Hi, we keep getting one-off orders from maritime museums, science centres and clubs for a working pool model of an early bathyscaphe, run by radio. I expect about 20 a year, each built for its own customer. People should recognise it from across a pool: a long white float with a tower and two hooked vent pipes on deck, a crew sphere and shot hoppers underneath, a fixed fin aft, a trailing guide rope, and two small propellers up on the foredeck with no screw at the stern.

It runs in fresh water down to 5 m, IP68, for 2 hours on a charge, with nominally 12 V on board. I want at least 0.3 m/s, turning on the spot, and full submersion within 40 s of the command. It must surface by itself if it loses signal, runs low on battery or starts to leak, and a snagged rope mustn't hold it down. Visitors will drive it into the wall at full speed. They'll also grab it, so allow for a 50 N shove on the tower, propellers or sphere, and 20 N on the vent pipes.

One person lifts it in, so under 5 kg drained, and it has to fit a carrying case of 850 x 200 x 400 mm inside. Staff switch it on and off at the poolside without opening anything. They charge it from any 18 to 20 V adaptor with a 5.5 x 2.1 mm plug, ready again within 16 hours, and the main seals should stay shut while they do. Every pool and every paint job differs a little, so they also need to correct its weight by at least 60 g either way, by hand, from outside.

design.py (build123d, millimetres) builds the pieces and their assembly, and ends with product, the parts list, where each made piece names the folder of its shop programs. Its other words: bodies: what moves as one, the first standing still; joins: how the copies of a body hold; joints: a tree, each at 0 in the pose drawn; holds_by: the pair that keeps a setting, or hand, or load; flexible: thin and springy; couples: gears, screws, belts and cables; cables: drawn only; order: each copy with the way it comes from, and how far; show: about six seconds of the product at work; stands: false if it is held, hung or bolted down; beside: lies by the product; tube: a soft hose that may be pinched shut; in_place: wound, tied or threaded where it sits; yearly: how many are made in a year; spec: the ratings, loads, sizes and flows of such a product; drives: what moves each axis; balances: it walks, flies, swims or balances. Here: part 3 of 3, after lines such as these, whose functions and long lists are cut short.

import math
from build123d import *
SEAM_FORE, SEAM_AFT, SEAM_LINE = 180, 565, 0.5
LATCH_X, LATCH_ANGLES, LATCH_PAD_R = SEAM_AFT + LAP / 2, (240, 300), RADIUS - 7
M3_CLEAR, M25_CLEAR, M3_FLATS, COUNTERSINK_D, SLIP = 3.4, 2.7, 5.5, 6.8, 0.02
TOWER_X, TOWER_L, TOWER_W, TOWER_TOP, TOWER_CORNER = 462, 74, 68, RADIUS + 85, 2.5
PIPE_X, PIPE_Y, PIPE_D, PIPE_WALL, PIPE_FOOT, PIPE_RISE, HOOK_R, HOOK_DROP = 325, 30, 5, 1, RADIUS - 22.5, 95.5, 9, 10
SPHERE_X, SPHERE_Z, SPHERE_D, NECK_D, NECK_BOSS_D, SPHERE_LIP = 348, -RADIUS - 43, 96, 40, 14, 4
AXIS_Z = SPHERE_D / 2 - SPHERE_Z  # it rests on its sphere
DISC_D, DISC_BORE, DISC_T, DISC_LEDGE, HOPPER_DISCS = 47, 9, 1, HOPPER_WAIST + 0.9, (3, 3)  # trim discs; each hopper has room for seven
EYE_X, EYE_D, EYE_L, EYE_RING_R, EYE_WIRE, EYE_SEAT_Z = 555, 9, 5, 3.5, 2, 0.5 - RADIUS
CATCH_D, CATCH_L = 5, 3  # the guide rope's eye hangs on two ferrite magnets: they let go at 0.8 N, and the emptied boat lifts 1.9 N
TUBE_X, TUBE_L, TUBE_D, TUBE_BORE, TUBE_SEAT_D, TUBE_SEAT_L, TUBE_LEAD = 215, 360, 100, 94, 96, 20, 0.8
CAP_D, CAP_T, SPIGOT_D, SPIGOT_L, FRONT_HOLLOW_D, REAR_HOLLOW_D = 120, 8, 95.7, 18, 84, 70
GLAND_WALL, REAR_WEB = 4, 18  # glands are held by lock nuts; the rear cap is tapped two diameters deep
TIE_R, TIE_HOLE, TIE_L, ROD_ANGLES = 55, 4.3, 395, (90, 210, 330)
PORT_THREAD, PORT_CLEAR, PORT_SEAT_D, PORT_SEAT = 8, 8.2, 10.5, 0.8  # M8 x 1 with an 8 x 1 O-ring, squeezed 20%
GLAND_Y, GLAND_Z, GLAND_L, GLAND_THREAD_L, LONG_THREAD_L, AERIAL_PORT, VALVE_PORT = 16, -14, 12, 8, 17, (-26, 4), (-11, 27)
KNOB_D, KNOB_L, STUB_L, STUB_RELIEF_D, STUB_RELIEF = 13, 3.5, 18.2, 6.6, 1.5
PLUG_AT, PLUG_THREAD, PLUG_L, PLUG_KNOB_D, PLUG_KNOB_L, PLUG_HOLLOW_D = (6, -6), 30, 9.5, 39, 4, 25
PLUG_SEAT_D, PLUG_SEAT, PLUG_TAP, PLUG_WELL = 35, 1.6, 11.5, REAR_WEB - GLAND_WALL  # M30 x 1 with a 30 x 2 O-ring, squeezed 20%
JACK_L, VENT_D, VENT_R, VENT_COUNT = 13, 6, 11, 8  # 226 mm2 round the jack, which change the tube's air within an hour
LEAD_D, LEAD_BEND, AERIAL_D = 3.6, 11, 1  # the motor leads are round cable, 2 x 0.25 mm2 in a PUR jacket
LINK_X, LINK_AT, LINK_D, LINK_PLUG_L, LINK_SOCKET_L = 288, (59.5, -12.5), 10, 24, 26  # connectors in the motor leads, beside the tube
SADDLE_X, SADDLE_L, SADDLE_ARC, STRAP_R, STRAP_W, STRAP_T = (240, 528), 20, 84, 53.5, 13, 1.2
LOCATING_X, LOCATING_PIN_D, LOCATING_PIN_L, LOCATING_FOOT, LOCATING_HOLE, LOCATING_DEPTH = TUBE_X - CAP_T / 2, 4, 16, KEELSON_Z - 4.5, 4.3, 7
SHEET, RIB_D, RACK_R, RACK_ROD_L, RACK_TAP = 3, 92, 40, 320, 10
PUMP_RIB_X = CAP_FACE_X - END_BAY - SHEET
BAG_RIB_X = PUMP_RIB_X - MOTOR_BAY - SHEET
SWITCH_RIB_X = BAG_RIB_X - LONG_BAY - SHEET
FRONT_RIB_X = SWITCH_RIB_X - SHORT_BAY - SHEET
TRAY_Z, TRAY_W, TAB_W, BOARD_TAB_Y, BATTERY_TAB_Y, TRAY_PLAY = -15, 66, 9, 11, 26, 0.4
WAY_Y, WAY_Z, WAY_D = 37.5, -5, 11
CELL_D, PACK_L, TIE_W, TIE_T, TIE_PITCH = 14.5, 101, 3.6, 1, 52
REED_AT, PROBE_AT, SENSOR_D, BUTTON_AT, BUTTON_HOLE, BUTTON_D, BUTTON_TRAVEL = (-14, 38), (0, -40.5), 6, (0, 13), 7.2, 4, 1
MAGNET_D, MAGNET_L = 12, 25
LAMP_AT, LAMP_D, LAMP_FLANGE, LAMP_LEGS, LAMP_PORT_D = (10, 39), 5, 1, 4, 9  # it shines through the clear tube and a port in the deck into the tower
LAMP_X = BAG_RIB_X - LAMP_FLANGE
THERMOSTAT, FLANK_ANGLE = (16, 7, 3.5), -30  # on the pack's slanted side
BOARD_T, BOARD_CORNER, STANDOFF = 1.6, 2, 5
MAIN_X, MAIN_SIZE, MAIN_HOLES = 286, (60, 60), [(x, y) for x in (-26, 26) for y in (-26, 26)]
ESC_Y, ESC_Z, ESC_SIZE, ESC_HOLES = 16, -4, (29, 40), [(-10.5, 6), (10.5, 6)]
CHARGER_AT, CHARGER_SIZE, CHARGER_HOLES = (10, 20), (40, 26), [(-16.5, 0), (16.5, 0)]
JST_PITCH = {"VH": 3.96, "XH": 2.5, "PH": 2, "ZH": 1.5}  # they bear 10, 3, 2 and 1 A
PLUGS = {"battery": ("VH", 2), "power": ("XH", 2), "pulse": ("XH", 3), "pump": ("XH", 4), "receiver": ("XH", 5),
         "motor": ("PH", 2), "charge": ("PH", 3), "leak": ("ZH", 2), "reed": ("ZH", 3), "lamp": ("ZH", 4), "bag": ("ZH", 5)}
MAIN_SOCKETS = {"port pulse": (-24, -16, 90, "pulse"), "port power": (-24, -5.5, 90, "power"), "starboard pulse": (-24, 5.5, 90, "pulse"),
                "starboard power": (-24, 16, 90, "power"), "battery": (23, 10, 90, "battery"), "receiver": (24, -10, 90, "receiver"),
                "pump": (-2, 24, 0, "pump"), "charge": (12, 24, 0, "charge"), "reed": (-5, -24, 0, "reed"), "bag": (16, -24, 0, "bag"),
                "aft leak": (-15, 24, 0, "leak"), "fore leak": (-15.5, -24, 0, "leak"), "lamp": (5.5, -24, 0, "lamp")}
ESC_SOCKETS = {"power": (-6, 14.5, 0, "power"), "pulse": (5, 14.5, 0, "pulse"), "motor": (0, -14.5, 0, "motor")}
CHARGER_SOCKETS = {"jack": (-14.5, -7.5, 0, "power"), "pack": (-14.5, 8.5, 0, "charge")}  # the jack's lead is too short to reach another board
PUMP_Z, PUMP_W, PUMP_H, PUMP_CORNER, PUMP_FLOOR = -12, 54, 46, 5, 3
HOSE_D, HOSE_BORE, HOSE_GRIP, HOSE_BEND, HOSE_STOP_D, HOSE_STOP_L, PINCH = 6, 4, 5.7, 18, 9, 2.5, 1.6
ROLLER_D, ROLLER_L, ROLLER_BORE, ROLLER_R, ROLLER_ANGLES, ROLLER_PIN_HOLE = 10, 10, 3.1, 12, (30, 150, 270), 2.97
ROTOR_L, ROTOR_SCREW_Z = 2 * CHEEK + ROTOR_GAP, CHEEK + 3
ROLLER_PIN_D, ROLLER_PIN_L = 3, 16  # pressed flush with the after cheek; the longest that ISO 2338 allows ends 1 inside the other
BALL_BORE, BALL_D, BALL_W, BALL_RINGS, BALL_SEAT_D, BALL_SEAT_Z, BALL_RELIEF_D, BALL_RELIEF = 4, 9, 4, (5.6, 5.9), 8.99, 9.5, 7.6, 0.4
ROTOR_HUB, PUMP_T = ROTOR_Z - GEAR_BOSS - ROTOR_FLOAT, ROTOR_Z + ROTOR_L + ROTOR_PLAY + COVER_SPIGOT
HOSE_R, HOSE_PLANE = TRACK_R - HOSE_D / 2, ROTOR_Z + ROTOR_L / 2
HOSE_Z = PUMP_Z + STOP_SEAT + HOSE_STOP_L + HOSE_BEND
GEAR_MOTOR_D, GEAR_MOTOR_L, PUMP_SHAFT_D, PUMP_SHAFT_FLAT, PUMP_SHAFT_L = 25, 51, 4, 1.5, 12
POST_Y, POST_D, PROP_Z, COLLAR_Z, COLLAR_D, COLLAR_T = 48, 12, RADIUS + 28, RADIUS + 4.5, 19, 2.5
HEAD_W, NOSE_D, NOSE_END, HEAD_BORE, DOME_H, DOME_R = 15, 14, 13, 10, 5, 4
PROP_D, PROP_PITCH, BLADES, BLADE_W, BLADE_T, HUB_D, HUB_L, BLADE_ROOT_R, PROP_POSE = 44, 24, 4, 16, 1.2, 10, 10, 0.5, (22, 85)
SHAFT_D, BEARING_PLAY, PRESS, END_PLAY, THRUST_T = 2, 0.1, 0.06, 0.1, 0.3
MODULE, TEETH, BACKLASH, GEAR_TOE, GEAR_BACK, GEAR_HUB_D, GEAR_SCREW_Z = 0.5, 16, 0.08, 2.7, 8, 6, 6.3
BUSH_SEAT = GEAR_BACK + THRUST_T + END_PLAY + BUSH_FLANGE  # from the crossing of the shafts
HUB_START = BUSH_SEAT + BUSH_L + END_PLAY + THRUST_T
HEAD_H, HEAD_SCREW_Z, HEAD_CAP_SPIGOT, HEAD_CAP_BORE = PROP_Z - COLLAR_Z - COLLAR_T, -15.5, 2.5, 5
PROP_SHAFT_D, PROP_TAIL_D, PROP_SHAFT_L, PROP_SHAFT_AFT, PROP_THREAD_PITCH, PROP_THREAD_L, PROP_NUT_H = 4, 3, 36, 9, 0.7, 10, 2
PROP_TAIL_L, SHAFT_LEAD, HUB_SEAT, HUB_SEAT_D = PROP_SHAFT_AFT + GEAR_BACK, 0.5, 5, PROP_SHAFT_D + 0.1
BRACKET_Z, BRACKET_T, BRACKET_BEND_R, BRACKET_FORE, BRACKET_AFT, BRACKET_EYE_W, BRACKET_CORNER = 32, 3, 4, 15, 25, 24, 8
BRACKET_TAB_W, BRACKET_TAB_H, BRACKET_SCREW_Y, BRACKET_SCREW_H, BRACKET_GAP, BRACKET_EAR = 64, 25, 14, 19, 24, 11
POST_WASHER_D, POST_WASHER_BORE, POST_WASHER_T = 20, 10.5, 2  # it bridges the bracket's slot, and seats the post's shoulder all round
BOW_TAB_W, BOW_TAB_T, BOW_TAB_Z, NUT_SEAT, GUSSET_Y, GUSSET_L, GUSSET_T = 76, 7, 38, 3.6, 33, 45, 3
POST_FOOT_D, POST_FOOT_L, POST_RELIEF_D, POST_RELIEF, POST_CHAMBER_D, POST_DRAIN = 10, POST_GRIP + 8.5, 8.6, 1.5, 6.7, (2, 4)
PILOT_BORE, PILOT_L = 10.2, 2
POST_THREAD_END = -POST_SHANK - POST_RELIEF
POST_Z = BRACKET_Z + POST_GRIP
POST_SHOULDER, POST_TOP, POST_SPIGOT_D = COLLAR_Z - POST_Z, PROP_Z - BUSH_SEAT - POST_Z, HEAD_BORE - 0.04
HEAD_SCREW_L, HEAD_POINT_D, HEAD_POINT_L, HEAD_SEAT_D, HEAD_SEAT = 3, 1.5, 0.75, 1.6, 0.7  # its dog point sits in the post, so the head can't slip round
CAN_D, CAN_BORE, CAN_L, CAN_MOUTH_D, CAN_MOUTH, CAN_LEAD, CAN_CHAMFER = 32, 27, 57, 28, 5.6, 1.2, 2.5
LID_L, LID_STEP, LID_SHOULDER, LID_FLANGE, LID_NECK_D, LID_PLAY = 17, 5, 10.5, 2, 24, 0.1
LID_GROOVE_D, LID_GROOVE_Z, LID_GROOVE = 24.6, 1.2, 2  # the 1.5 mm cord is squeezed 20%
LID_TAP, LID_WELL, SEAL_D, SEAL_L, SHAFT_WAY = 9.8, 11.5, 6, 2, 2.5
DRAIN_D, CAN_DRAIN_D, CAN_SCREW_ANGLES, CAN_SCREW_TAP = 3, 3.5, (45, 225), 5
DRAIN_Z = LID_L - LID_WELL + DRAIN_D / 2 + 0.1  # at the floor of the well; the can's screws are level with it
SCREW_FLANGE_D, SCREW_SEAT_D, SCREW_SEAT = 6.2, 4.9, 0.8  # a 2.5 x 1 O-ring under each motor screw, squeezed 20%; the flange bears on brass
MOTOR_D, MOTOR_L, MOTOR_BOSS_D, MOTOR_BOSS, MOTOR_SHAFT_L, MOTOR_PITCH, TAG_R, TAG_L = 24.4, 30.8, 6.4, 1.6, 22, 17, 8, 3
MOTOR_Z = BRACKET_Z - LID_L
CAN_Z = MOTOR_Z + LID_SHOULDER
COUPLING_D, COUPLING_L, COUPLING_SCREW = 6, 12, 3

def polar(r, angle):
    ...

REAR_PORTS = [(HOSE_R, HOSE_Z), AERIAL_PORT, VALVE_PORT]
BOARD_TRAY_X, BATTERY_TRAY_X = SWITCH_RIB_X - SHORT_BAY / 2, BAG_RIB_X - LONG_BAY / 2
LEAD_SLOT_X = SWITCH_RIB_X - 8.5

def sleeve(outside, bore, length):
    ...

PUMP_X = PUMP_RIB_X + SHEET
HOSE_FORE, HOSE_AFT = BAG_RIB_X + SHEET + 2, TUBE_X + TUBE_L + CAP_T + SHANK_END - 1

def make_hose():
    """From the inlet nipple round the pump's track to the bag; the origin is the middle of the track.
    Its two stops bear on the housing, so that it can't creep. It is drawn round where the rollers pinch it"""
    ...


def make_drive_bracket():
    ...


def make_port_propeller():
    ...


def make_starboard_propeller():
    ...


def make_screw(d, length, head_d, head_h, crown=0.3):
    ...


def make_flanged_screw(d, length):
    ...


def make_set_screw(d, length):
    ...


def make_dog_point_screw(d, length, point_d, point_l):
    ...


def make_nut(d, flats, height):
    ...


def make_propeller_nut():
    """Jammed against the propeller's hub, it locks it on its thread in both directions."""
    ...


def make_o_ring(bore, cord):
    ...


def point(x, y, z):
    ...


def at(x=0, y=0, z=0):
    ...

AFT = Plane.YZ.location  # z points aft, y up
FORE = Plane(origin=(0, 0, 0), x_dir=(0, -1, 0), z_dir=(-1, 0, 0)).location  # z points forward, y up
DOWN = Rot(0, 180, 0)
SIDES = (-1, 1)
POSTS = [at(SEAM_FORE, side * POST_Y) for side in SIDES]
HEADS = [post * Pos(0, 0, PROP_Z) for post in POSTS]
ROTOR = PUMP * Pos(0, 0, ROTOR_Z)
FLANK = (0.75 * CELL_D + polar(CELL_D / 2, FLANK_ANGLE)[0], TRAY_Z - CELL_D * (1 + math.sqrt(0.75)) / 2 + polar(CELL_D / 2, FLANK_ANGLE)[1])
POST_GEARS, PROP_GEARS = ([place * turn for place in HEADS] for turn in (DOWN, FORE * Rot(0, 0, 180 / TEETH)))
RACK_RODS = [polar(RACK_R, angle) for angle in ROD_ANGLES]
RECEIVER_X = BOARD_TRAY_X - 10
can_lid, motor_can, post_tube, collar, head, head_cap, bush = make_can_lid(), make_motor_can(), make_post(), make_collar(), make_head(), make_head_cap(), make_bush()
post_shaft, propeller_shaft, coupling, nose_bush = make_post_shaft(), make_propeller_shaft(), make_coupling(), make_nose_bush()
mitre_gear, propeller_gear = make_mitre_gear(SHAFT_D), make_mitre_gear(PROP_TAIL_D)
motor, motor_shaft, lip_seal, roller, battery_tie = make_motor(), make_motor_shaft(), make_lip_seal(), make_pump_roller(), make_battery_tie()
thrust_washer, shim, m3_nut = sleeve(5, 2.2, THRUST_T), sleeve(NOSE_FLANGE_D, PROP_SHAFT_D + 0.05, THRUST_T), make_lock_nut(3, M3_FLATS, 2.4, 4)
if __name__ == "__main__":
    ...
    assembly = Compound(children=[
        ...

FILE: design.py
        ROTOR * Pos(0, 0, BALL_SEAT_Z) * sleeve(BALL_RINGS[0], BALL_BORE, BALL_W),  # Pump bearing inner-1
        *[ROTOR * Pos(*polar(ROLLER_R, angle), (ROTOR_L - ROLLER_L) / 2) * roller for angle in ROLLER_ANGLES],  # Pump roller
        at(PUMP_X + HOSE_PLANE, 0, PUMP_Z) * make_hose(),  # Hose-1
        *[at(x, y, HOSE_Z) * AFT * sleeve(7, HOSE_D - 0.2, 3) for x, y in ((HOSE_FORE + 5, -HOSE_R), (HOSE_AFT - 4.5, HOSE_R))],  # Hose clip

        at(SEAM_FORE, 0, BRACKET_Z) * make_drive_bracket(),  # Drive bracket-1
        *[at(SEAM_FORE + BRACKET_T, side * BRACKET_SCREW_Y, BRACKET_Z + BRACKET_SCREW_H) * AFT * make_screw(3, 10, 5.5, 3) for side in SIDES],  # Bracket screw
        *[at(SEAM_FORE - NUT_SEAT, side * BRACKET_SCREW_Y, BRACKET_Z + BRACKET_SCREW_H) * FORE * make_nut(3, M3_FLATS, 2.4) for side in SIDES],  # Bracket nut
        *[post * Pos(0, 0, MOTOR_Z) * can_lid for post in POSTS],  # Can lid
        *[post * Pos(0, 0, CAN_Z) * motor_can for post in POSTS],  # Motor can
        *[post * Pos(0, 0, MOTOR_Z + LID_GROOVE_Z + LID_GROOVE / 2) * make_o_ring(24, 1.5) for post in POSTS],  # Can O-ring
        *[post * Rot(0, 0, angle) * Pos(CAN_D / 2, 0, MOTOR_Z + DRAIN_Z) * AFT * make_screw(2.5, 6, 4.7, 1.4, 1.1) for post in POSTS for angle in CAN_SCREW_ANGLES],  # Can screw
        *[post * Pos(0, 0, BRACKET_Z - LID_WELL - SEAL_L) * lip_seal for post in POSTS],  # Lip seal
        *[post * Pos(0, 0, MOTOR_Z) * motor for post in POSTS],  # Motor
        *[post * Pos(0, 0, MOTOR_Z) * motor_shaft for post in POSTS],  # Motor shaft
        *[post * Pos(side * MOTOR_PITCH / 2, 0, BRACKET_Z - SCREW_SEAT / 2) * make_o_ring(2.5, 1) for post in POSTS for side in SIDES],  # Screw O-ring
        *[post * Pos(side * MOTOR_PITCH / 2, 0, BRACKET_Z) * make_flanged_screw(2.5, 20) for post in POSTS for side in SIDES],  # Motor screw
        *[post * Pos(0, 0, MOTOR_Z + MOTOR_SHAFT_L) * coupling for post in POSTS],  # Coupling
        *[post * Pos(0, SHAFT_D / 2 + 2, MOTOR_Z + MOTOR_SHAFT_L + side * COUPLING_SCREW) * Rot(-90, 0, 0) * make_set_screw(2, 2) for post in POSTS for side in SIDES],  # Coupling screw
        *[post * Pos(0, 0, MOTOR_Z + MOTOR_SHAFT_L) * post_shaft for post in POSTS],  # Post shaft
        *[post * Pos(0, 0, POST_Z - POST_WASHER_T) * sleeve(POST_WASHER_D, POST_WASHER_BORE, POST_WASHER_T) for post in POSTS],  # Post washer
        *[post * Pos(0, 0, POST_Z) * post_tube for post in POSTS],  # Post
        *[place * Pos(0, 0, -BUSH_SEAT) * bush for place in HEADS],  # Bush
        *[place * Pos(-BUSH_SEAT, 0, 0) * AFT * nose_bush for place in HEADS],  # Nose bush
        *[post * Pos(0, 0, COLLAR_Z) * collar for post in POSTS],  # Collar
        *[place * head for place in HEADS],  # Head
        *[place * Pos(HEAD_SEAT - POST_SPIGOT_D / 2 - HEAD_SCREW_L, 0, HEAD_SCREW_Z) * FORE * make_dog_point_screw(2.5, HEAD_SCREW_L, HEAD_POINT_D, HEAD_POINT_L) for place in HEADS],  # Head screw
        *[place * Pos(HEAD_W / 2, 0, 0) * AFT * head_cap for place in HEADS],  # Head cap
        *[place * mitre_gear for place in POST_GEARS],  # Mitre gear
        *[place * propeller_gear for place in PROP_GEARS],  # Propeller gear
        *[place * Pos(0, d / 2 + 2, GEAR_SCREW_Z) * Rot(-90, 0, 0) * make_set_screw(2, 2) for d, gears in ((SHAFT_D, POST_GEARS), (PROP_TAIL_D, PROP_GEARS)) for place in gears],  # Gear screw
        *[place * DOWN * Pos(0, 0, GEAR_BACK) * thrust_washer for place in HEADS],  # Thrust washer
        *[place * FORE * Pos(0, 0, z) * shim for z in (GEAR_BACK, HUB_START - THRUST_T) for place in HEADS],  # Thrust shim
        *[place * FORE * Pos(0, 0, -PROP_SHAFT_AFT) * propeller_shaft for place in HEADS],  # Propeller shaft
        HEADS[0] * FORE * Pos(0, 0, HUB_START) * Rot(0, 0, PROP_POSE[0]) * make_port_propeller(),  # Port propeller-1
        HEADS[1] * FORE * Pos(0, 0, HUB_START) * Rot(0, 0, PROP_POSE[1]) * make_starboard_propeller(),  # Starboard propeller-1
        *[place * FORE * Pos(0, 0, HUB_START + HUB_L) * make_propeller_nut() for place in HEADS],  # Propeller nut
    ])


# ---------------------------------------------------------------- wiring

UP, DN, AHEAD, ASTERN = (0, 0, 1), (0, 0, -1), (-1, 0, 0), (1, 0, 0)
PAD_Z, PLUG_H, JACKET_X = TRAY_Z + SHEET + STANDOFF + BOARD_T, 10, TUBE_X - CAP_T + GLAND_THREAD_L


def socket_pins(socket):
    u, v, angle, plug = socket
    series, ways = PLUGS[plug]
    return [(u + du, v + dv) for k in range(ways) for du, dv in [polar((k - (ways - 1) / 2) * JST_PITCH[series], angle)]]


def into_main(name, pin):
    u, v = socket_pins(MAIN_SOCKETS[name])[pin]
    return [((MAIN_X + u, v, PAD_Z + PLUG_H), DN), ((MAIN_X + u, v, PAD_Z), DN)]


def out_of_controller(side, name, pin):
    u, v = socket_pins(ESC_SOCKETS[name])[pin]
    x = FRONT_RIB_X - STANDOFF - BOARD_T
    return [((x, side * ESC_Y - u, ESC_Z + v), AHEAD), ((x - PLUG_H, side * ESC_Y - u, ESC_Z + v), AHEAD)]


def wire(d, finish, *stops):
    return {"d": d, "finish": finish, "through": [["hull", point(*place), list(way)] for place, way in stops]}

def over_the_tray(name, pin, start):
    """From under the board tray, up through its slot and down into a socket."""
    end = into_main(name, pin)
    x, y, z = end[0][0]
    return [(start, ASTERN if start[0] < LEAD_SLOT_X else AHEAD), ((LEAD_SLOT_X, y, TRAY_Z), UP), ((LEAD_SLOT_X, y, z), UP),
            (((LEAD_SLOT_X + x) / 2, y, z + (LEAD_SLOT_X - x) / 2), AHEAD), *end]


def controller_lead(side, name, pin):
    start, end = out_of_controller(side, name, pin), into_main(("port ", "starboard ")[side > 0] + name, pin)
    x, y, z = start[1][0]
    return [*start, ((x - 6, y, z + 6), UP), ((x, y, z + 12), ASTERN), ((FRONT_RIB_X, (y + end[0][0][1]) / 2, z + 12), ASTERN), *end]


def bend(start, heading, toward, angle=90):
    """The middle and the end of a motor lead's bend, each with its heading."""
    ahead, aside = Vector(heading).normalized(), Vector(toward).normalized()
    return [(tuple(Vector(start) + (ahead * sine + aside * (1 - cosine)) * LEAD_BEND), tuple(ahead * cosine + aside * sine)) for cosine, sine in (polar(1, angle / 2), polar(1, angle))]


def on_side(side, stops):
    return [tuple((x, side * y, z) for x, y, z in stop) for stop in stops]


def tube_lead():
    """The starboard one: from inside the front cap, up and round its flange, to the socket."""
    slant, end, (link_y, link_z) = 22, LINK_X + LINK_SOCKET_L, LINK_AT
    stops = [((x, GLAND_Y, GLAND_Z), AHEAD) for x in (JACKET_X, TUBE_X - CAP_T - GLAND_L)]
    stops += bend(*stops[-1], UP)
    stops += bend(*stops[-1], (*polar(1, slant), 0))
    stops += bend(*stops[-1], (*polar(1, slant + 90), 0), 90 - slant)
    x, _, z = stops[-1][0]
    stops.append(((x, CAP_D / 2 + 4.5 - LEAD_BEND, z), (0, 1, 0)))
    stops += [*bend(*stops[-1], ASTERN), ((end, link_y, link_z + 2 * LEAD_BEND), ASTERN)]
    stops += bend(*stops[-1], DN)
    return stops + bend(*stops[-1], AHEAD)


def can_lead():
    """The starboard one: from inside the can, under the front cap's flange, to the plug."""
    slant, bottom = -45, CAN_Z - CAN_L
    stops = [((SEAM_FORE, POST_Y, z), DN) for z in (bottom + GLAND_THREAD_L, bottom - GLAND_L)]
    stops += bend(*stops[-1], (*polar(1, slant), 0))
    stops += bend(*stops[-1], (*polar(1, slant + 90), 0), 65)
    return [*stops, ((TUBE_X, 45, -47), (1, 0.5, 0.6)), ((TUBE_X + 25, 57, -27), (1, 0.3, 0.9)), ((LINK_X - LINK_PLUG_L, *LINK_AT), ASTERN)]


def tube_core(side, pin):
    """From a speed controller, in a loop, to where the jacket begins."""
    t = 0.7 - 1.4 * pin
    x = TUBE_X + 8 + t * side
    return [*out_of_controller(side, "motor", pin), ((x + 3, side * 25 + t, -8), UP), ((x + 2, side * 17, 21 + t * side), (0, -side, 0)), ((x, side * 6 - t, 4), DN),
            ((JACKET_X, side * GLAND_Y + t, GLAND_Z), AHEAD)]


def can_core(side, pin):
    """From the end of the jacket to a motor's tag."""
    s, y = 1 - 2 * pin, side * POST_Y
    return [((SEAM_FORE + 0.7 * s, y, CAN_Z - CAN_L + GLAND_THREAD_L), UP), ((SEAM_FORE + s * TAG_R, y, MOTOR_Z - MOTOR_L - TAG_L), (s, 0, 1))]


def out_of_charger(name, pin):
    u, v = socket_pins(CHARGER_SOCKETS[name])[pin]
    x = PUMP_RIB_X - STANDOFF - BOARD_T
    return [((x - rise, CHARGER_AT[0] - u, CHARGER_AT[1] + v), AHEAD) for rise in (0, PLUG_H)]


def jack_lead(pin):
    """From the charger, back through the pump rib, to the jack."""
    y = WAY_Y + 1 - 2 * pin
    return [*out_of_charger("jack", pin), ((PUMP_RIB_X - 24, y - 6, 4), (0, 0.6, -1)), ((PUMP_RIB_X - 12, y, WAY_Z), ASTERN), ((PUMP_X + PUMP_T, y, WAY_Z), ASTERN),
            ((PUMP_X + 36 - 2 * pin, 20, PLUG_AT[1]), (0.2, -1, 0)), ((TUBE_X + TUBE_L + CAP_T - PLUG_WELL - JACK_L, PLUG_AT[0] + 1.5 - 3 * pin, PLUG_AT[1]), ASTERN)]


def charging_leads():
    """From the charger to the fail-safe board: the red lead in two lengths, with the pack's thermostat between them, and the black one."""
    starts = [[*out_of_charger("pack", k), ((BAG_RIB_X + 25, 35 - 2 * k, 12), (-1, 0.3, -0.8)), along_the_bag(k, 0)[0]] for k in (0, 1)]
    ends = [[along_the_bag(k, 0)[1], ((MAIN_X + 21, 31 - 2 * k, 13), (-1, -0.4, 0)), *into_main("charge", k)] for k in (0, 1)]
    middle = [a + b for a, b in zip(FLANK, polar(THERMOSTAT[2] / 2, FLANK_ANGLE))]
    aft, fore = ([((BATTERY_TRAY_X + side * x, y, z), (-1, side * dy, side * dz))
                  for x, y, z, dy, dz in ((44, 40, -18, 0, -1), (30, 33, -28, -0.7, -0.4), (THERMOSTAT[0] / 2, *middle, 0, 0))][::side] for side in (1, -1))
    return [(POLES[0], starts[0] + aft), (POLES[0], fore + ends[0]), (POLES[1], starts[1] + ends[1])]


def along_the_bag(pin, rise):
    return [((x, WAY_Y + 1 - 2 * pin, WAY_Z + rise), AHEAD) for x in (BAG_RIB_X + SHEET + 1, SWITCH_RIB_X - 1)]


def aerial():
    """Its full metre: aft on the port side, away from the power leads, out through the rear cap, and taped to the outside of the tube. Its tip is sealed."""
    r, face, way = TUBE_D / 2 + STRAP_T + 0.6, TUBE_X + TUBE_L + CAP_T, (-WAY_Y - 3, WAY_Z)
    return [((RECEIVER_X - 10, -13, -28), (0, -1, 0)), ((RECEIVER_X + 12, -37, -25), (1, -0.3, 0.3)), ((RECEIVER_X + 26, -41, -16), (1, 0, 0.6)),
            ((SWITCH_RIB_X - 1, *way), ASTERN), ((PUMP_X + 5, *way), ASTERN), ((face - REAR_WEB, *AERIAL_PORT), ASTERN), ((face + GLAND_L, *AERIAL_PORT), ASTERN),
            ((face + 24, *polar(44, 155)), (0, *polar(1, 135))), ((face, *polar(63, 145)), AHEAD), ((face - CAP_T, *polar(63, 145)), AHEAD), ((face - 35, *polar(r, 145)), AHEAD),
            ((TUBE_X + 20, *polar(r, 145)), AHEAD), *[((TUBE_X + 8, *polar(r, angle)), (0, *polar(1, angle - 90))) for angle in (130, 110, 90, 70, 50)],
            ((TUBE_X + 20, *polar(r, 35)), ASTERN), ((TUBE_X + 150, *polar(r, 35)), ASTERN)]


POLES = ("red PVC", "black PVC")
PACK_FORE = BATTERY_TRAY_X + 2 - PACK_L / 2

# Rails: 12 V, 2 Ah from the battery, through the 3 A fuse and the main switch (5.3 A) on the fail-safe board; 5 V, 0.1 A from its regulator.
# 12 V feeds the pump bridge (2 A at most, to the gear motor) and both speed controllers (0.24 A each with a fouled propeller).
# Each motor lead is one round cable, whose jacket runs unbroken from a gland into a moulded connector; its cores are bared only in the dry.
# 5 V feeds the receiver by the five-core lead, which brings back three channels; twin leads pass the pulses on to the speed controllers. It also lights the lamp (9 mA).
# Charging: any adaptor of 18 to 20 V at the jack. The charger board holds the current to 0.2 A (C/10) and ends it after 14 hours; the thermostat on the pack
# breaks it at 45 C. It reaches the battery through a diode and the fuse, ahead of the main switch.
# Inputs of the fail-safe board, two wires each: a leak probe at each end of the tube, the bag switch, and the reed switch.
# These inputs and the lamp have ZH plugs, which fit no socket that carries 12 V or a motor's current; only the two leak probes, and the two controllers' leads, are alike.
# Orange marks port and blue starboard: in the pulse leads' wire, and in paint on the motor leads' plugs, by the sockets, and on both halves of the connectors beside the tube.
# The reed switch closes the main switch, and the controller then holds it. The next touch cuts both rails, and so stops all drives.
# Filling ends when the air sensor on the board has risen by 0.16 bar (270 ml); failing that, the bag switch breaks the bridge's fill input. Emptying always works.
# A leak, a lost signal or a battery under 11.5 V stops the propellers, empties the bag and flashes the lamp. Two minutes after a low battery, or ten without signal,
# the controller lets go of the main switch, and only microamps leak from the pack: no cell is run into reverse at rest, though a weak one can be while the pump empties the bag. The controllers' firmware is left out
# There are no brakes and no encoders. With the two connectors undone the tube lifts out; a loop in the front cap lets that be drawn off.
CABLES = [
    *[wire(1.6, POLES[k], *over_the_tray("battery", k, (PACK_FORE, socket_pins(MAIN_SOCKETS["battery"])[k][1], -24))) for k in (0, 1)],
    *[wire(1, colour, *over_the_tray("receiver", k, (RECEIVER_X + 20, 2 * k - 11, -24))) for k, colour in enumerate((*POLES, *["orange PVC"] * 3))],
    wire(AERIAL_D, "white PVC", *aerial()),
    *[wire(1.3, POLES[k], *controller_lead(side, "power", k)) for side in SIDES for k in (0, 1)],
    *[wire(1, colour, *controller_lead(side, "pulse", k)) for side, mark in zip(SIDES, ("orange PVC", "blue PVC")) for k, colour in ((1, mark), (2, POLES[1]))],
    *[wire(LEAD_D, "black PUR", *on_side(side, lead())) for lead in (tube_lead, can_lead) for side in SIDES],
    *[wire(1.3, POLES[k], *core(side, k)) for core in (tube_core, can_core) for side in SIDES for k in (0, 1)],
    *[wire(1.3, POLES[k], ((PUMP_X - GEAR_MOTOR_L - TAG_L, (1 - 2 * k) * TAG_R, PUMP_Z), (-0.3, 0.3, 1)), ((BAG_RIB_X + 15 + 2 * k, 14, WAY_Z + 5 + 2 * k), (0, 1, 0)),
           ((BAG_RIB_X + 14 - 2 * k, 29, WAY_Z + 3), (-0.3, 1, -0.1)), *along_the_bag(k, 2), ((MAIN_X + 8, 34 - 2 * k, 15), AHEAD), *into_main("pump", k + 1)) for k in (0, 1)],
    *[wire(1, POLES[k], *jack_lead(k)) for k in (0, 1)],
    *[wire(1, colour, *stops) for colour, stops in charging_leads()],
    *[wire(1, POLES[k], *[((x, LAMP_AT[0] + 1.25 - 2.5 * k, LAMP_AT[1]), AHEAD) for x in (LAMP_X - LAMP_LEGS, SWITCH_RIB_X - 1)],
           ((MAIN_X + 14 + 2 * k, 0, 26), (-0.7, -1, -0.5)), *into_main("lamp", k)) for k in (0, 1)],
    *[wire(1, "blue PVC", ((PUMP_RIB_X - 8, 1 - 2 * k, PROBE_AT[1]), AHEAD), ((PUMP_RIB_X - 35, 25 - 2 * k, -20), (-1, 0.5, 0.7)),
           *along_the_bag(k, -2), ((MAIN_X + 10, 39 - 2 * k, 4), (-1, 0, 0.3)), ((MAIN_X - 8, 32 - 2 * k, 13), (-1, -0.6, 0)), *into_main("aft leak", k)) for k in (0, 1)],
    *[wire(1, "blue PVC", ((FRONT_RIB_X + SHEET + 8, 2 * k - 1, PROBE_AT[1]), ASTERN), ((MAIN_X - 16 + 2 * k, -14, -39), (0, -1, 0.3)), ((MAIN_X - 16 + 2 * k, -38.5, -22), (0, -0.5, 1)),
           ((MAIN_X - 16 + 2 * k, -39, 2), (0, 0.2, 1)), ((MAIN_X - 16 + 2 * k, -31, 13), (0, 1, 0)), *into_main("fore leak", k)) for k in (0, 1)],
    *[wire(1, "yellow PVC", ((SWITCH_RIB_X - 14, 2 - 4 * k, BUTTON_AT[1]), AHEAD), ((MAIN_X + 13 + 2 * k, -14, 16), (-0.2, -1, 0)), *into_main("bag", k)) for k in (0, 1)],
    *[wire(1, "green PVC", ((SWITCH_RIB_X - 20, REED_AT[0], REED_AT[1] + 1 - 2 * k), AHEAD), *into_main("reed", k)) for k in (0, 1)],
    # Guide rope, tied to its eye; if it fouls, the eye pulls off the keel
    wire(3, "black nylon", ((EYE_X, 0, EYE_SEAT_Z - EYE_L - 2 * EYE_RING_R), DN), ((EYE_X + 32, 0, -135), (0.7, -0.1, -1)),
         ((EYE_X + 85, -35, 2 - AXIS_Z), (1, -1, 0)), ((EYE_X + 160, -115, 2 - AXIS_Z), (1, -1.1, 0))),
]


# ---------------------------------------------------------------- product

def copies(name, *numbers):
    return [f"{name}-{n}" for n in numbers]


def put(names, way=None, travel=30):
    names = [names] if isinstance(names, str) else names
    return {"put": names, "from": list(way), "travel": travel} if way else {"put": names}


def made(name, material, finish, **more):
    return {name: {"folder": name.lower().replace(" ", "_"), "material": material, "finish": finish, **more}}


def thread(male, d, pitch, start, end, at=(0, 0)):
    return {"male": male, "d": d, "pitch": pitch, "from": [*at, start], "to": [*at, end]}


def drive_steps(n):
    """One propeller drive, built on the bracket."""
    pair = (2 * n - 1, 2 * n)
    return [
        {"group": f"motor {n}", "steps": [
            put(f"Can lid-{n}"), put(f"Lip seal-{n}", UP), put(f"Can O-ring-{n}", DN), put([f"Motor-{n}", f"Motor shaft-{n}"], DN),
            put(copies("Screw O-ring", *pair), UP), put(copies("Motor screw", *pair), UP), put(f"Coupling-{n}", UP), put(f"Post shaft-{n}", UP),
            put(copies("Coupling screw", *pair), (0, 1, 0)),
            {"group": f"can {n}", "steps": [put(f"Motor can-{n}"), put(f"Port O-ring-{n}", DN), put(f"Gland-{n}", DN), put(f"Gland nut-{n}", UP, 60)]},
            put(f"@can {n}", DN, 60), *[put(f"Can screw-{k}", (*polar(1, angle), 0)) for k, angle in zip(pair, CAN_SCREW_ANGLES)]]},
        put(f"@motor {n}", DN, 90), put(f"Post washer-{n}", UP, 70),
        {"group": f"post {n}", "steps": [put(f"Post-{n}"), put(f"Bush-{n}", UP)]},
        put(f"@post {n}", UP, 90), put(f"Collar-{n}", UP), put(f"Thrust washer-{n}", UP), put(f"Mitre gear-{n}", UP), put(f"Gear screw-{n}", (0, 1, 0)),
        {"group": f"head {n}", "steps": [
            put(f"Head-{n}"), put(f"Nose bush-{n}", ASTERN),
            {"group": f"shaft {n}", "steps": [put(f"Propeller shaft-{n}"), put(f"Propeller gear-{n}", ASTERN),
                                              put(f"Gear screw-{n + 2}", (0, *polar(1, 90 - 180 / TEETH))), put(f"Thrust shim-{n}", AHEAD)]},
            put(f"@shaft {n}", ASTERN, 45), put(f"Head cap-{n}", ASTERN)]},
        put(f"@head {n}", UP), put(f"Head screw-{n}", AHEAD), put(f"Thrust shim-{n + 2}", AHEAD),
        put(("Port propeller-1", "Starboard propeller-1")[n - 1], AHEAD), put(f"Propeller nut-{n}", AHEAD)]


PUMP_STEPS = [
    put("Pump housing-1"), put(["Gear motor-1", "Gear motor shaft-1"], AHEAD), put(copies("Gear motor screw", 1, 2), ASTERN),
    {"group": "rotor", "steps": [put("Pump rotor-1"), *[put(f"Pump roller-{k + 1}", (0, *polar(1, angle))) for k, angle in enumerate(ROLLER_ANGLES)],
                                 put(copies("Roller pin", 1, 2, 3), ASTERN), put(["Pump bearing outer-1", "Pump bearing inner-1"], ASTERN)]},
    put("@rotor", ASTERN), put("Rotor screw-1", UP),
    {"group": "charger", "steps": [put("Pump rib-1"), put(copies("Board spacer", 9, 10), AHEAD), put("Charger board-1", AHEAD), put(copies("Board screw", 9, 10), AHEAD),
                                   put(copies("Board nut", 9, 10), ASTERN)]},
    put("@charger", AHEAD, 70), put("Leak probe-1", ASTERN),
    # The hose is wound in through the rotor's notch while the pump is open; its ear clips are pinched shut once the barbs are in
    {"put": ["Hose-1"], "in_place": "wound"}, put("Hose clip-1", AHEAD), put("Hose clip-2", ASTERN), put("Pump cover-1", ASTERN),
    put(copies("Pump screw", 1, 2, 3, 4), AHEAD, 60), put(copies("Nut M3", 4, 5, 6, 7), ASTERN)]

RACK_STEPS = [
    put("Rear cap-1"), put(copies("Cap O-ring", 3, 4), AHEAD), put(copies("Port O-ring", 5, 6, 7), ASTERN), put(["Inlet nipple-1", "Aerial gland-1", "Relief valve-1"], ASTERN, 45),
    put("Charge jack-1", ASTERN), put("Jack nut-1", AHEAD), put("Plug O-ring-1", ASTERN), put("Test plug-1", ASTERN),
    put(copies("Rack rod", 1, 2, 3), AHEAD), put(copies("End spacer", 1, 2, 3), AHEAD, 330),
    {"group": "pump", "steps": PUMP_STEPS}, put("@pump", AHEAD, 330), put(copies("Middle spacer", 1, 2, 3), AHEAD, 300), put("Bag rib-1", AHEAD, 220), put("Lamp-1", AHEAD),
    {"group": "battery", "steps": [put("Battery tray-1"), put("Battery-1", DN), put("Thermostat-1", (0, *polar(1, FLANK_ANGLE))), {"put": copies("Battery tie", 1, 2), "in_place": "tied"}]},
    put("@battery", AHEAD, 220), put("Ballast bag-1", AHEAD, 230), put(copies("Long spacer", 1, 2, 3), AHEAD, 220), put("Bag box-1", AHEAD, 220),
    {"group": "switches", "steps": [put("Switch rib-1"), put(["Bag switch-1", "Bag button-1"], AHEAD), put("Switch nut-1", ASTERN),
                                    put("Switch pad-1", ASTERN), put("Reed switch-1", AHEAD)]},
    put("@switches", AHEAD, 120),
    {"group": "control", "steps": [put("Board tray-1"), put(copies("Board spacer", 1, 2, 3, 4), UP), put("Failsafe board-1", UP), put(copies("Board screw", 1, 2, 3, 4), UP),
                                   put(copies("Board nut", 1, 2, 3, 4), DN), put("Foam pad-1", DN), put("Receiver-1", DN)]},
    put("@control", AHEAD, 110), put(copies("Short spacer", 1, 2, 3), AHEAD, 110),
    {"group": "controllers", "steps": [put("Front rib-1"), put(copies("Board spacer", 5, 6, 7, 8), AHEAD), put(copies("Speed controller", 1, 2), AHEAD),
                                       put(copies("Board screw", 5, 6, 7, 8), AHEAD), put(copies("Board nut", 5, 6, 7, 8), ASTERN), put("Leak probe-2", AHEAD)]},
    put("@controllers", AHEAD), put(copies("Nut M3", 1, 2, 3), AHEAD), put("Dry tube-1", AHEAD, 370),
    {"group": "front cap", "steps": [put("Front cap-1"), put(copies("Cap O-ring", 1, 2), ASTERN), put(copies("Port O-ring", 3, 4), AHEAD), put(copies("Gland", 3, 4), AHEAD),
                                     put(copies("Gland nut", 3, 4), ASTERN)]},
    put("@front cap", AHEAD), put(copies("Tie rod", 1, 2, 3), AHEAD, 400), put(copies("Tie washer", 1, 2, 3), AHEAD), put(copies("Tie washer", 4, 5, 6), ASTERN),
    put(copies("Tie nut", 1, 2, 3), AHEAD), put(copies("Tie nut", 4, 5, 6), ASTERN)]

UPPER_STEPS = [
    put("Upper shell-1"), put(copies("Flange pin", 3, 4), ASTERN), put("Stern-1", ASTERN), put("Fin-1", DN), put("Deck frame-1", UP), put("Tower-1", UP),
    put(copies("Tower screw", 1, 2), DN), put("Foam block-1", DN, 80), put(copies("Vent pipe", 1, 2), UP), put(copies("Pipe bead", 1, 2), DN, 10)]

WHITE = "#e9e6da paint"
DRIVE_MOTOR = "brushed motor 370, 12 V 1.5 W, 50 ohm, 2,600 rpm unloaded, 2 x 22 shaft, with suppression capacitors"
PUMP_MOTOR = "gear motor 25 mm, 12 V 9 W, gearbox 20:1, 500 rpm unloaded, with suppression capacitors"
PUSH_SWITCH = "miniature push switch 7 mm, normally closed, 24 V 0.5 A"
PORT_THREADS = [*[thread(False, PORT_THREAD, 1, -PORT_SEAT, -REAR_WEB, port) for port in REAR_PORTS], thread(False, PLUG_THREAD, 1, -PLUG_SEAT, -PLUG_TAP, PLUG_AT)]
LID_THREADS = [thread(False, POST_FOOT_D, 1, LID_L - PILOT_L, LID_L - LID_TAP),
               *[{"male": False, "d": 2.5, "pitch": 0.45, "from": [*polar(CAN_MOUTH_D / 2, angle), DRAIN_Z], "to": [*polar(CAN_MOUTH_D / 2 - CAN_SCREW_TAP, angle), DRAIN_Z]}
                 for angle in CAN_SCREW_ANGLES]]
PLATED = {"finish": "nickel", "material": "brass C360"}
DISC_STACKS = [copies("Trim disc", *range(1, HOPPER_DISCS[0] + 1)), copies("Trim disc", *range(HOPPER_DISCS[0] + 1, sum(HOPPER_DISCS) + 1))]
HUB_THREAD = [thread(False, PROP_SHAFT_D, PROP_THREAD_PITCH, HUB_SEAT, HUB_L)]

product = {
    "name": "Model bathyscaphe",
    "yearly": 20,
    "pieces": {
        **made("Lower shell", "ASA", WHITE), **made("Bow", "ASA", WHITE), **made("Upper shell", "ASA", WHITE), **made("Stern", "ASA", WHITE),
        **made("Fin", "ABS", WHITE), **made("Tower", "ASA", WHITE), **made("Deck frame", "resin", WHITE),
        **made("Vent pipe", "brass C260", "nickel"), **made("Pipe bead", "brass C360", "nickel"),
        **made("Sphere front", "resin", WHITE), **made("Sphere aft", "resin", WHITE), **made("Hopper", "resin", WHITE), **made("Rope eye", "resin", "black plastic"),
        **made("Sphere weight", "brass C360", "brass"), **made("Keel weight", "brass C360", "brass"), **made("Trim disc", "brass C260", "brass"),
        **made("Foam block", "foam", "pink foam"), **made("Bow foam", "foam", "pink foam"), **made("Saddle", "ASA", "grey plastic"),
        **made("Dry tube", "PC", "clear"), **made("Lead clip", "ASA", "grey plastic"), **made("Bag box", "ASA", "grey plastic"),
        **made("Front cap", "acetal (POM)", "white plastic"),
        **made("Rear cap", "acetal (POM)", "white plastic", threads=PORT_THREADS + [thread(False, 3, 0.5, -CAP_T - SPIGOT_L, RACK_TAP - CAP_T - SPIGOT_L, rod) for rod in RACK_RODS]),
        **made("Inlet nipple", "brass C360", "brass", threads=[thread(True, PORT_THREAD, 1, -STUB_RELIEF, -STUB_L)]),
        **made("Test plug", "brass C360", "brass", threads=[thread(True, PLUG_THREAD, 1, -STUB_RELIEF, -PLUG_L)]),
        **made("Front rib", "ABS", "light grey plastic"), **made("Switch rib", "ABS", "light grey plastic"),
        **made("Bag rib", "ABS", "light grey plastic"), **made("Pump rib", "ABS", "light grey plastic"),
        **made("Board tray", "ABS", "light grey plastic"), **made("Battery tray", "ABS", "light grey plastic"),
        **made("Short spacer", "aluminium 6063-T6", "aluminium"), **made("Long spacer", "aluminium 6063-T6", "aluminium"),
        **made("Middle spacer", "aluminium 6063-T6", "aluminium"), **made("End spacer", "aluminium 6063-T6", "aluminium"),
        **made("Switch pad", "resin", "grey plastic"), **made("Failsafe board", "FR4", "green"), **made("Speed controller", "FR4", "green"), **made("Charger board", "FR4", "green"),
        **made("Pump housing", "acetal (POM)", "black plastic"), **made("Pump cover", "aluminium 6061-T6", "aluminium"),
        **made("Pump rotor", "aluminium 6061-T6", "aluminium"), **made("Pump roller", "acetal (POM)", "white plastic"),
        **made("Drive bracket", "stainless steel 316", "stainless steel"),
        **made("Can lid", "brass C360", "brass", threads=LID_THREADS), **made("Motor can", "acetal (POM)", "black plastic"),
        **made("Post", "brass C360", "brass", threads=[thread(True, POST_FOOT_D, 1, POST_THREAD_END, -POST_FOOT_L)]),
        **made("Collar", "acetal (POM)", "white plastic"), **made("Head", "brass C360", "brass", threads=[{"male": False, "d": 2.5, "pitch": 0.45, "from": [-HEAD_W / 2, 0, HEAD_SCREW_Z], "to": [-HEAD_BORE / 2, 0, HEAD_SCREW_Z]}]), **made("Head cap", "acetal (POM)", "white plastic"),
        **made("Bush", "acetal (POM)", "white plastic"), **made("Nose bush", "acetal (POM)", "white plastic"),
        **made("Coupling", "brass C360", "brass"), **made("Post shaft", "stainless steel 316", "stainless steel"),
        **made("Propeller shaft", "stainless steel 316", "stainless steel", threads=[thread(True, PROP_SHAFT_D, PROP_THREAD_PITCH, PROP_SHAFT_L - PROP_THREAD_L, PROP_SHAFT_L)]),
        **made("Port propeller", "brass CC754S", "brass", threads=HUB_THREAD), **made("Starboard propeller", "brass CC754S", "brass", threads=HUB_THREAD),

        "Motor": {"bought": DRIVE_MOTOR, "finish": "zinc steel", "grams": 52, "threads": [thread(False, 2.5, 0.45, 0, -3.5, (side * MOTOR_PITCH / 2, 0)) for side in SIDES]},
        "Motor shaft": {"bought": DRIVE_MOTOR, "finish": "stainless steel", "material": "stainless steel 420", "grams": 0.7},
        "Gear motor": {"bought": PUMP_MOTOR, "finish": "zinc steel", "grams": 88, "threads": [thread(False, 3, 0.5, 0, -6, (side * MOTOR_PITCH / 2, 0)) for side in SIDES]},
        "Gear motor shaft": {"bought": PUMP_MOTOR, "finish": "steel", "grams": 2.3},
        **{name: {"bought": f"mitre gear, module 0.5, 16 teeth, {bore} mm bore, tapped M2", "finish": "brass", "material": "brass C360", "grams": grams,
                  "threads": [{"male": False, "d": 2, "pitch": 0.4, "from": [0, GEAR_HUB_D / 2, GEAR_SCREW_Z], "to": [0, bore / 2, GEAR_SCREW_Z]}]}
           for name, bore, grams in (("Mitre gear", SHAFT_D, 1.2), ("Propeller gear", PROP_TAIL_D, 1))},
        "Thrust shim": {"bought": "shim ring DIN 988 4 x 8 x 0.3, stainless", "finish": "stainless steel", "material": "stainless steel 304", "grams": 0.1},
        "Lip seal": {"bought": "shaft lip seal 2 x 6 x 2, NBR", "finish": "black rubber", "material": "rubber NBR", "grams": 0.1},
        "Gland": {"bought": "cable gland M8 x 1, IP68, with seal for 3 to 5 mm", **PLATED, "grams": 7, "threads": [thread(True, PORT_THREAD, 1, 0, -GLAND_THREAD_L)]},
        "Aerial gland": {"bought": "cable gland M8 x 1, long thread, IP68, with seal for 1 to 2 mm", **PLATED, "grams": 9, "threads": [thread(True, PORT_THREAD, 1, 0, -LONG_THREAD_L)]},
        "Relief valve": {"bought": "pressure relief valve M8 x 1, opens at 0.4 bar, IP68", **PLATED, "grams": 9, "threads": [thread(True, PORT_THREAD, 1, 0, -LONG_THREAD_L)]},
        "Lead plug": {"bought": f"M8 keyed plug, 2 poles, 3 A, IP68, moulded onto {LEAD_D} mm PUR cable", "finish": "black plastic", "grams": 4, "threads": [thread(True, PORT_THREAD, 1, 0, 6)]},
        "Lead socket": {"bought": f"M8 keyed socket, 2 poles, 3 A, IP68, moulded onto {LEAD_D} mm PUR cable", "finish": "black plastic", "grams": 5,
                        "threads": [thread(False, PORT_THREAD, 1, 0, 7.5)]},
        "Charge jack": {"bought": "JACK 5.5x2.1"}, "Key magnet": {"bought": f"MAGNET {MAGNET_D}x{MAGNET_L}"},
        "Rope magnet": {"bought": f"ferrite disc magnet {CATCH_D} x {CATCH_L}, Y30", "finish": "dark grey plastic", "grams": 0.3},
        "Motor screw": {"bought": "flanged button head screw M2.5 x 20, stainless", "finish": "stainless steel", "material": "stainless steel 316", "grams": 1,
                        "threads": [thread(True, 2.5, 0.45, 0, -20)]},
        "Head screw": {"bought": f"dog point set screw M2.5 x {HEAD_SCREW_L}, stainless", "finish": "stainless steel", "material": "stainless steel 304", "grams": 0.1,
                       "threads": [thread(True, 2.5, 0.45, 0, HEAD_POINT_L - HEAD_SCREW_L)]},
        "Battery": {"bought": "NiMH battery pack, 10 x AA, 12 V 2000 mAh, with 7 A polyswitch and keyed plug", "finish": "#2e7d4f plastic", "grams": 280},
        "Receiver": {"bought": "radio receiver, 4 channels, 40 MHz, 5 V 0.1 W, with 1 m aerial", "finish": "black plastic", "grams": 18},
        "Reed switch": {"bought": "reed switch in a 6 mm sleeve, normally open, 24 V 0.5 A", "finish": "black plastic", "grams": 2},
        "Thermostat": {"bought": "bimetal thermostat for battery packs, opens at 45 C, 24 V 2 A, axial leads", "finish": "white plastic", "grams": 2},
        "Lamp": {"bought": f"LED {LAMP_D}", "finish": "red plastic"},
        "Bag button": {"bought": PUSH_SWITCH, "finish": "red plastic", "grams": 0.1},
        "Bag switch": {"bought": PUSH_SWITCH, "finish": "black plastic", "grams": 3, "threads": [thread(True, 7, 0.75, 0, SHEET + 3)]},
        "Switch nut": {"bought": "panel nut M7 x 0.75", "finish": "nickel", "material": "brass C360", "grams": 0.8, "threads": [thread(False, 7, 0.75, 0, 2)]},
        "Leak probe": {"bought": "two-pin water probe, 5 V", "finish": "black plastic", "grams": 1},
        "Ballast bag": {"bought": "ballast bag 400 ml, welded PVC film, with spigot", "finish": "#cfe3ee plastic", "material": "PVC", "grams": 13},
        "Hose": {"bought": "silicone pump hose 4 x 6, with two stops", "finish": "white silicone", "material": "silicone", "tube": HOSE_D, "grams": 4},
        "Hose clip": {"bought": "hose clip 6 mm, stainless", "finish": "stainless steel", "material": "stainless steel 304", "grams": 0.3},
        "Strap": {"bought": "hook-and-loop strap 13 mm", "finish": "black fabric", "material": "fabric", "flexible": True, "grams": 3},
        "Battery tie": {"bought": "cable tie 3.6 x 200", "finish": "black plastic", "material": "PA6", "flexible": True, "grams": 0.6},
        "Foam pad": {"bought": "double-sided foam pad 36 x 24 x 3", "finish": "dark grey foam", "material": "foam", "grams": 0.4},
        "Board spacer": {"bought": "nylon spacer 5 x 2.7 x 5", "finish": "white plastic", "material": "PA6", "grams": 0.1},
        **{name: {"bought": size, "finish": "black rubber", "material": "rubber NBR"} for name, size in {
            "Cap O-ring": "ORING 90x3", "Can O-ring": "ORING 24x1.5", "Port O-ring": "ORING 8x1", "Plug O-ring": f"ORING {PLUG_THREAD}x2", "Screw O-ring": "ORING 2.5x1"}.items()},
        "Insert": {"bought": "INSERT M3x4"}, "Pump bearing outer": {"bought": "BEARING 684"}, "Pump bearing inner": {"bought": "BEARING 684"},
        **{name: {"bought": size, "finish": "stainless steel", "material": "stainless steel 304"} for name, size in {
            "Flange pin": "ISO2338 3x8", "Locating pin": f"ISO2338 {LOCATING_PIN_D}x{LOCATING_PIN_L}", "Roller pin": f"ISO2338 {ROLLER_PIN_D}x{ROLLER_PIN_L}", "Tower screw": "TAPPING 2.2x9.5",
            "Closing screw": "ISO7380 M3x6", "Sphere screw": "ISO4762 M5x80", "Sphere washer": "ISO7089 M5", "Hopper screw": "ISO4762 M3x30",
            "Weight screw": "ISO7380 M3x12", "Tie rod": f"ROD M4x{TIE_L}", "Tie washer": "ISO7089 M4", "Tie nut": "ISO10511 M4",
            "Rack rod": f"ROD M3x{RACK_ROD_L}", "Nut M3": "ISO10511 M3", "Board screw": "ISO4762 M2.5x14", "Board nut": "ISO10511 M2.5",
            "Gear motor screw": "ISO10642 M3x8", "Pump screw": "ISO4762 M3x35", "Rotor screw": "ISO4026 M3x4", "Bracket screw": "ISO4762 M3x10",
            "Can screw": "ISO7380 M2.5x6", "Coupling screw": "ISO4026 M2x2", "Thrust washer": "ISO7089 M2",
            "Gear screw": "ISO4026 M2x2", "Gland nut": "ISO4035 M8x1", "Jack nut": "ISO4035 M8x1", "Bracket nut": "ISO4032 M3"}.items()},
        "Post washer": {"bought": f"ISO7089 M{POST_FOOT_D}", "finish": "stainless steel", "material": "stainless steel 316"},
        "Propeller nut": {"bought": f"ISO4035 M{PROP_SHAFT_D}", "finish": "brass", "material": "brass C360"},
    },
    "bodies": {
        "hull": ["Lower shell-1"],
        **{f"{side} propeller": [f"{side.title()} propeller-1", f"Propeller shaft-{n}", f"Propeller gear-{n}", f"Gear screw-{n + 2}", f"Propeller nut-{n}", *copies("Thrust shim", n, n + 2)]
           for n, side in ((1, "port"), (2, "starboard"))},
        **{f"{side} shaft": [f"Post shaft-{n}", f"Mitre gear-{n}", f"Gear screw-{n}", f"Coupling-{n}", f"Motor shaft-{n}", f"Thrust washer-{n}", *copies("Coupling screw", 2 * n - 1, 2 * n)]
           for n, side in ((1, "port"), (2, "starboard"))},
        "pump rotor": ["Pump rotor-1", "Gear motor shaft-1", "Rotor screw-1", "Pump bearing outer-1", *copies("Roller pin", 1, 2, 3)],
        **{f"roller {n}": [f"Pump roller-{n}"] for n in (1, 2, 3)},
        "bag button": ["Bag button-1", "Switch pad-1"],
    },
    "joins": [
        ["Bow-1", "Lower shell-1", "glue"], ["Stern-1", "Upper shell-1", "glue"], ["Fin-1", "Stern-1", "glue"], ["Deck frame-1", "Upper shell-1", "glue"],
        ["Sphere front-1", "Sphere aft-1", "glue"], ["Locating pin-1", "Lower shell-1", "glue"], ["Foam pad-1", "Board tray-1", "glue"], ["Receiver-1", "Foam pad-1", "glue"],
        ["Sphere weight-1", "Sphere aft-1", "glue"], ["Sphere weight-1", "Sphere front-1", "glue"], ["Leak probe-2", "Front rib-1", "glue"], ["Switch pad-1", "Bag button-1", "glue"],
        ["Bow foam-1", "Bow-1", "glue"], ["Foam block-1", "Upper shell-1", "glue"], ["Reed switch-1", "Switch rib-1", "glue"], ["Leak probe-1", "Pump rib-1", "glue"],
        ["Rope magnet-1", "Lower shell-1", "glue"], ["Rope magnet-2", "Rope eye-1", "glue"], ["Rope magnet-2", "Rope magnet-1", "magnet"],
        ["Lamp-1", "Bag rib-1", "glue"], ["Thermostat-1", "Battery-1", "glue"], ["Pump bearing outer-1", "Pump rotor-1", "press"],
        *[[disc, below, "rests"] for n, stack in enumerate(DISC_STACKS, 1) for disc, below in zip(stack, [f"Hopper-{n}", *stack])],
        *[[name, "Lower shell-1", "press"] for name in copies("Insert", *range(1, 7))],
        *[[f"Roller pin-{n}", "Pump rotor-1", "press"] for n in (1, 2, 3)],
        ["Hose-1", "Ballast bag-1", "press"], ["Hose-1", "Inlet nipple-1", "press"],
        *[[f"Cap O-ring-{n}", ("Front cap-1", "Rear cap-1")[n > 2], "press"] for n in (1, 2, 3, 4)],
        *[join for n in (1, 2) for join in (
            [f"Flange pin-{n}", "Lower shell-1", "glue"], [f"Flange pin-{n + 2}", "Upper shell-1", "glue"], [f"Bracket nut-{n}", "Bow-1", "glue"],
            [f"Lead clip-{n}", "Lower shell-1", "glue"], [f"Lead plug-{n}", f"Lead clip-{n}", "snap"],
            [f"Vent pipe-{n}", "Upper shell-1", "glue"], [f"Pipe bead-{n}", f"Vent pipe-{n}", "glue"], [f"Saddle-{n}", "Lower shell-1", "glue"],
            [f"Strap-{n}", "Dry tube-1", "tie"], [f"Strap-{n}", f"Saddle-{n}", "tie"], [f"Battery tie-{n}", "Battery-1", "tie"], [f"Battery tie-{n}", "Battery tray-1", "tie"],
            [f"Hose clip-{n}", "Hose-1", "clamp"], [f"Lip seal-{n}", f"Can lid-{n}", "press"], [f"Bush-{n}", f"Post-{n}", "press"],
            [f"Nose bush-{n}", f"Head-{n}", "press"], [f"Head cap-{n}", f"Head-{n}", "press"], [f"Can O-ring-{n}", f"Can lid-{n}", "press"])],
        # Thread-locker; the set screws, the motor screws and the sphere's screw get it too
        *[join for n in (1, 2) for join in ([f"Propeller nut-{n}", f"Propeller shaft-{n}", "glue"], [f"Post-{n}", f"Can lid-{n}", "glue"])],
    ],
    "joints": [
        *[{"name": f"{side} {part}", "type": "hinge", "on": "hull", "moves": f"{side} {part}", "at": point(SEAM_FORE, y, PROP_Z), "axis": list(axis)}
          for side, y in (("port", -POST_Y), ("starboard", POST_Y)) for part, axis in (("propeller", ASTERN), ("shaft", UP))],
        {"name": "pump", "type": "hinge", "on": "hull", "moves": "pump rotor", "at": point(PUMP_X + HOSE_PLANE, 0, PUMP_Z), "axis": list(ASTERN)},
        *[{"name": f"roller {k + 1}", "type": "hinge", "on": "pump rotor", "moves": f"roller {k + 1}", "at": point(PUMP_X + HOSE_PLANE, y, PUMP_Z + z), "axis": list(ASTERN)}
          for k, (y, z) in enumerate(polar(ROLLER_R, angle) for angle in ROLLER_ANGLES)],
        # The bag pushes it in, and the switch's own spring back
        {"name": "bag button", "type": "slide", "on": "hull", "moves": "bag button", "at": point(SWITCH_RIB_X + SHEET, *BUTTON_AT), "axis": list(AHEAD),
         "range": [0, BUTTON_TRAVEL], "holds_by": "load"},
    ],
    "couples": [
        *[{"follows": f"{side} shaft", "drive": f"{side} propeller", "ratio": -1, "between": [f"Mitre gear-{n}", f"Propeller gear-{n}"]} for n, side in ((1, "port"), (2, "starboard"))],
    ],
    "drives": [
        *[{"joint": f"{side} propeller", "by": [f"Motor-{n}", f"Motor shaft-{n}"], "rated": 0.003, "peak": 0.009, "speed": 10200, "brake": False} for n, side in ((1, "port"), (2, "starboard"))],
        {"joint": "pump", "by": ["Gear motor-1", "Gear motor shaft-1"], "rated": 0.1, "peak": 0.25, "speed": 2640, "brake": False},  # peak at the bridge's 2 A; it needs 0.06
    ],
    # It swims: water carries it, and its low ballast alone, with no sensor or drive, keeps it upright. Ashore it is held, or lies on its side
    "balances": True,
    "stands": False,
    "beside": ["Key magnet-1"],
    "cables": CABLES,

    "order": [
        put("Lower shell-1"), *[put(f"Insert-{k + 1}", (0, *polar(1, angle))) for k, angle in enumerate(LATCH_ANGLES)], put(copies("Insert", *range(3, 7)), UP), put("Rope magnet-1", DN),
        put(copies("Flange pin", 1, 2), AHEAD),
        {"group": "bow", "steps": [put("Bow-1"), *[{"put": [nut], "path": [[-10, 0, 0], [0, 0, -30], [60, 0, 0]]} for nut in copies("Bracket nut", 1, 2)],
                                   {"put": ["Bow foam-1"], "path": [[0, 0, -28], [110, 0, 0]]}]},
        put("@bow", AHEAD), put(copies("Saddle", 1, 2), UP, 90), put("Locating pin-1", UP, 90),
        put("Lead clip-1", (0, 1, 0)), put("Lead clip-2", (0, -1, 0)), put("Keel weight-1", UP, 90), put(copies("Weight screw", 1, 2), UP),
        {"group": "sphere", "steps": [put("Sphere aft-1"), put("Sphere weight-1", AHEAD, 60), put("Sphere front-1", AHEAD, 60)]},
        put("@sphere", DN), put("Sphere washer-1", UP), put("Sphere screw-1", UP, 90),
        *[{"group": f"hopper {n}", "steps": [put(f"Hopper-{n}"), *[put(disc, UP) for disc in stack]]} for n, stack in enumerate(DISC_STACKS, 1)],
        put("@hopper 1", DN), put("@hopper 2", DN), put(copies("Hopper screw", 1, 2), DN, 45),
        {"group": "eye", "steps": [put("Rope eye-1"), put("Rope magnet-2", UP)]}, put("@eye", DN),
        {"group": "drives", "steps": [put("Drive bracket-1"), *drive_steps(1), *drive_steps(2)]},
        {"put": ["@drives"], "path": [[32, 0, 0], [0, 0, 130]]}, put(copies("Bracket screw", 1, 2), ASTERN),
        {"group": "dry tube", "steps": RACK_STEPS},
        {"put": ["@dry tube"], "path": [[0, 0, 8], [14, 0, 0], [0, 0, 180]]}, {"put": copies("Strap", 1, 2), "in_place": "threaded"},
        *[step for n in (1, 2) for step in ({"group": f"link {n}", "steps": [put(f"Lead plug-{n}"), put(f"Lead socket-{n}", ASTERN)]}, put(f"@link {n}", UP, 70))],
        {"group": "upper hull", "steps": UPPER_STEPS},
        {"put": ["@upper hull"], "path": [[45, 0, 0], [0, 0, 180]]},
        *[put(f"Closing screw-{k + 1}", (0, *polar(1, angle))) for k, angle in enumerate(LATCH_ANGLES)], put("Key magnet-1", (0, 1, 0)),
    ],
    "show": [
        {"move": {"pump": -1080}, "seconds": 1.5, "steady": True},
        {"move": {"port propeller": -1440, "starboard propeller": 1440}, "seconds": 2, "steady": True},
        {"move": {"port propeller": -2520, "starboard propeller": 360}, "seconds": 1.5, "steady": True},
        {"move": {"pump": 0, "port propeller": -3240, "starboard propeller": 1080}, "seconds": 1.5, "steady": True},
    ],
    # It hangs level with about 190 ml in the bag, which takes 270; the trim discs add up to 100 g or take off 75. The seals are rated for 5 m
    # Its centre of gravity is 19 mm under its centre of buoyancy, and rights it with 0.81 N m x sin(pitch): full thrust (1.4 N, 0.14 N m) pitches it 10 degrees
    "spec": {"grams": 3700, "ip": 68, "volts": 12, "watts": 12, "run_hours": 2, "loads": [
        {"in": "Dry tube-1", "bar": 0.5},  # 5 m of water, which presses from outside; the full bag adds 0.2 bar inside
        {"on": "Tower-1", "newtons": 50, "way": [0, 1, 0], "at": point(TOWER_X, -TOWER_W / 2, TOWER_TOP)},
        {"on": "Head-1", "newtons": 50, "way": [1, 0, 0], "at": point(SEAM_FORE, -POST_Y, PROP_Z)},
        {"on": "Propeller nut-1", "newtons": 50, "way": [0, 1, 0], "at": point(SEAM_FORE - HUB_START - HUB_L - PROP_NUT_H / 2, -POST_Y, PROP_Z)},
        {"on": "Sphere front-1", "newtons": 50, "way": [0, 1, 0], "at": point(SPHERE_X - 5, -SPHERE_D / 2, SPHERE_Z)},
        {"on": "Vent pipe-1", "newtons": 20, "way": [1, 0, 0], "at": point(PIPE_X, -PIPE_Y, PIPE_FOOT + PIPE_RISE)}]},
}
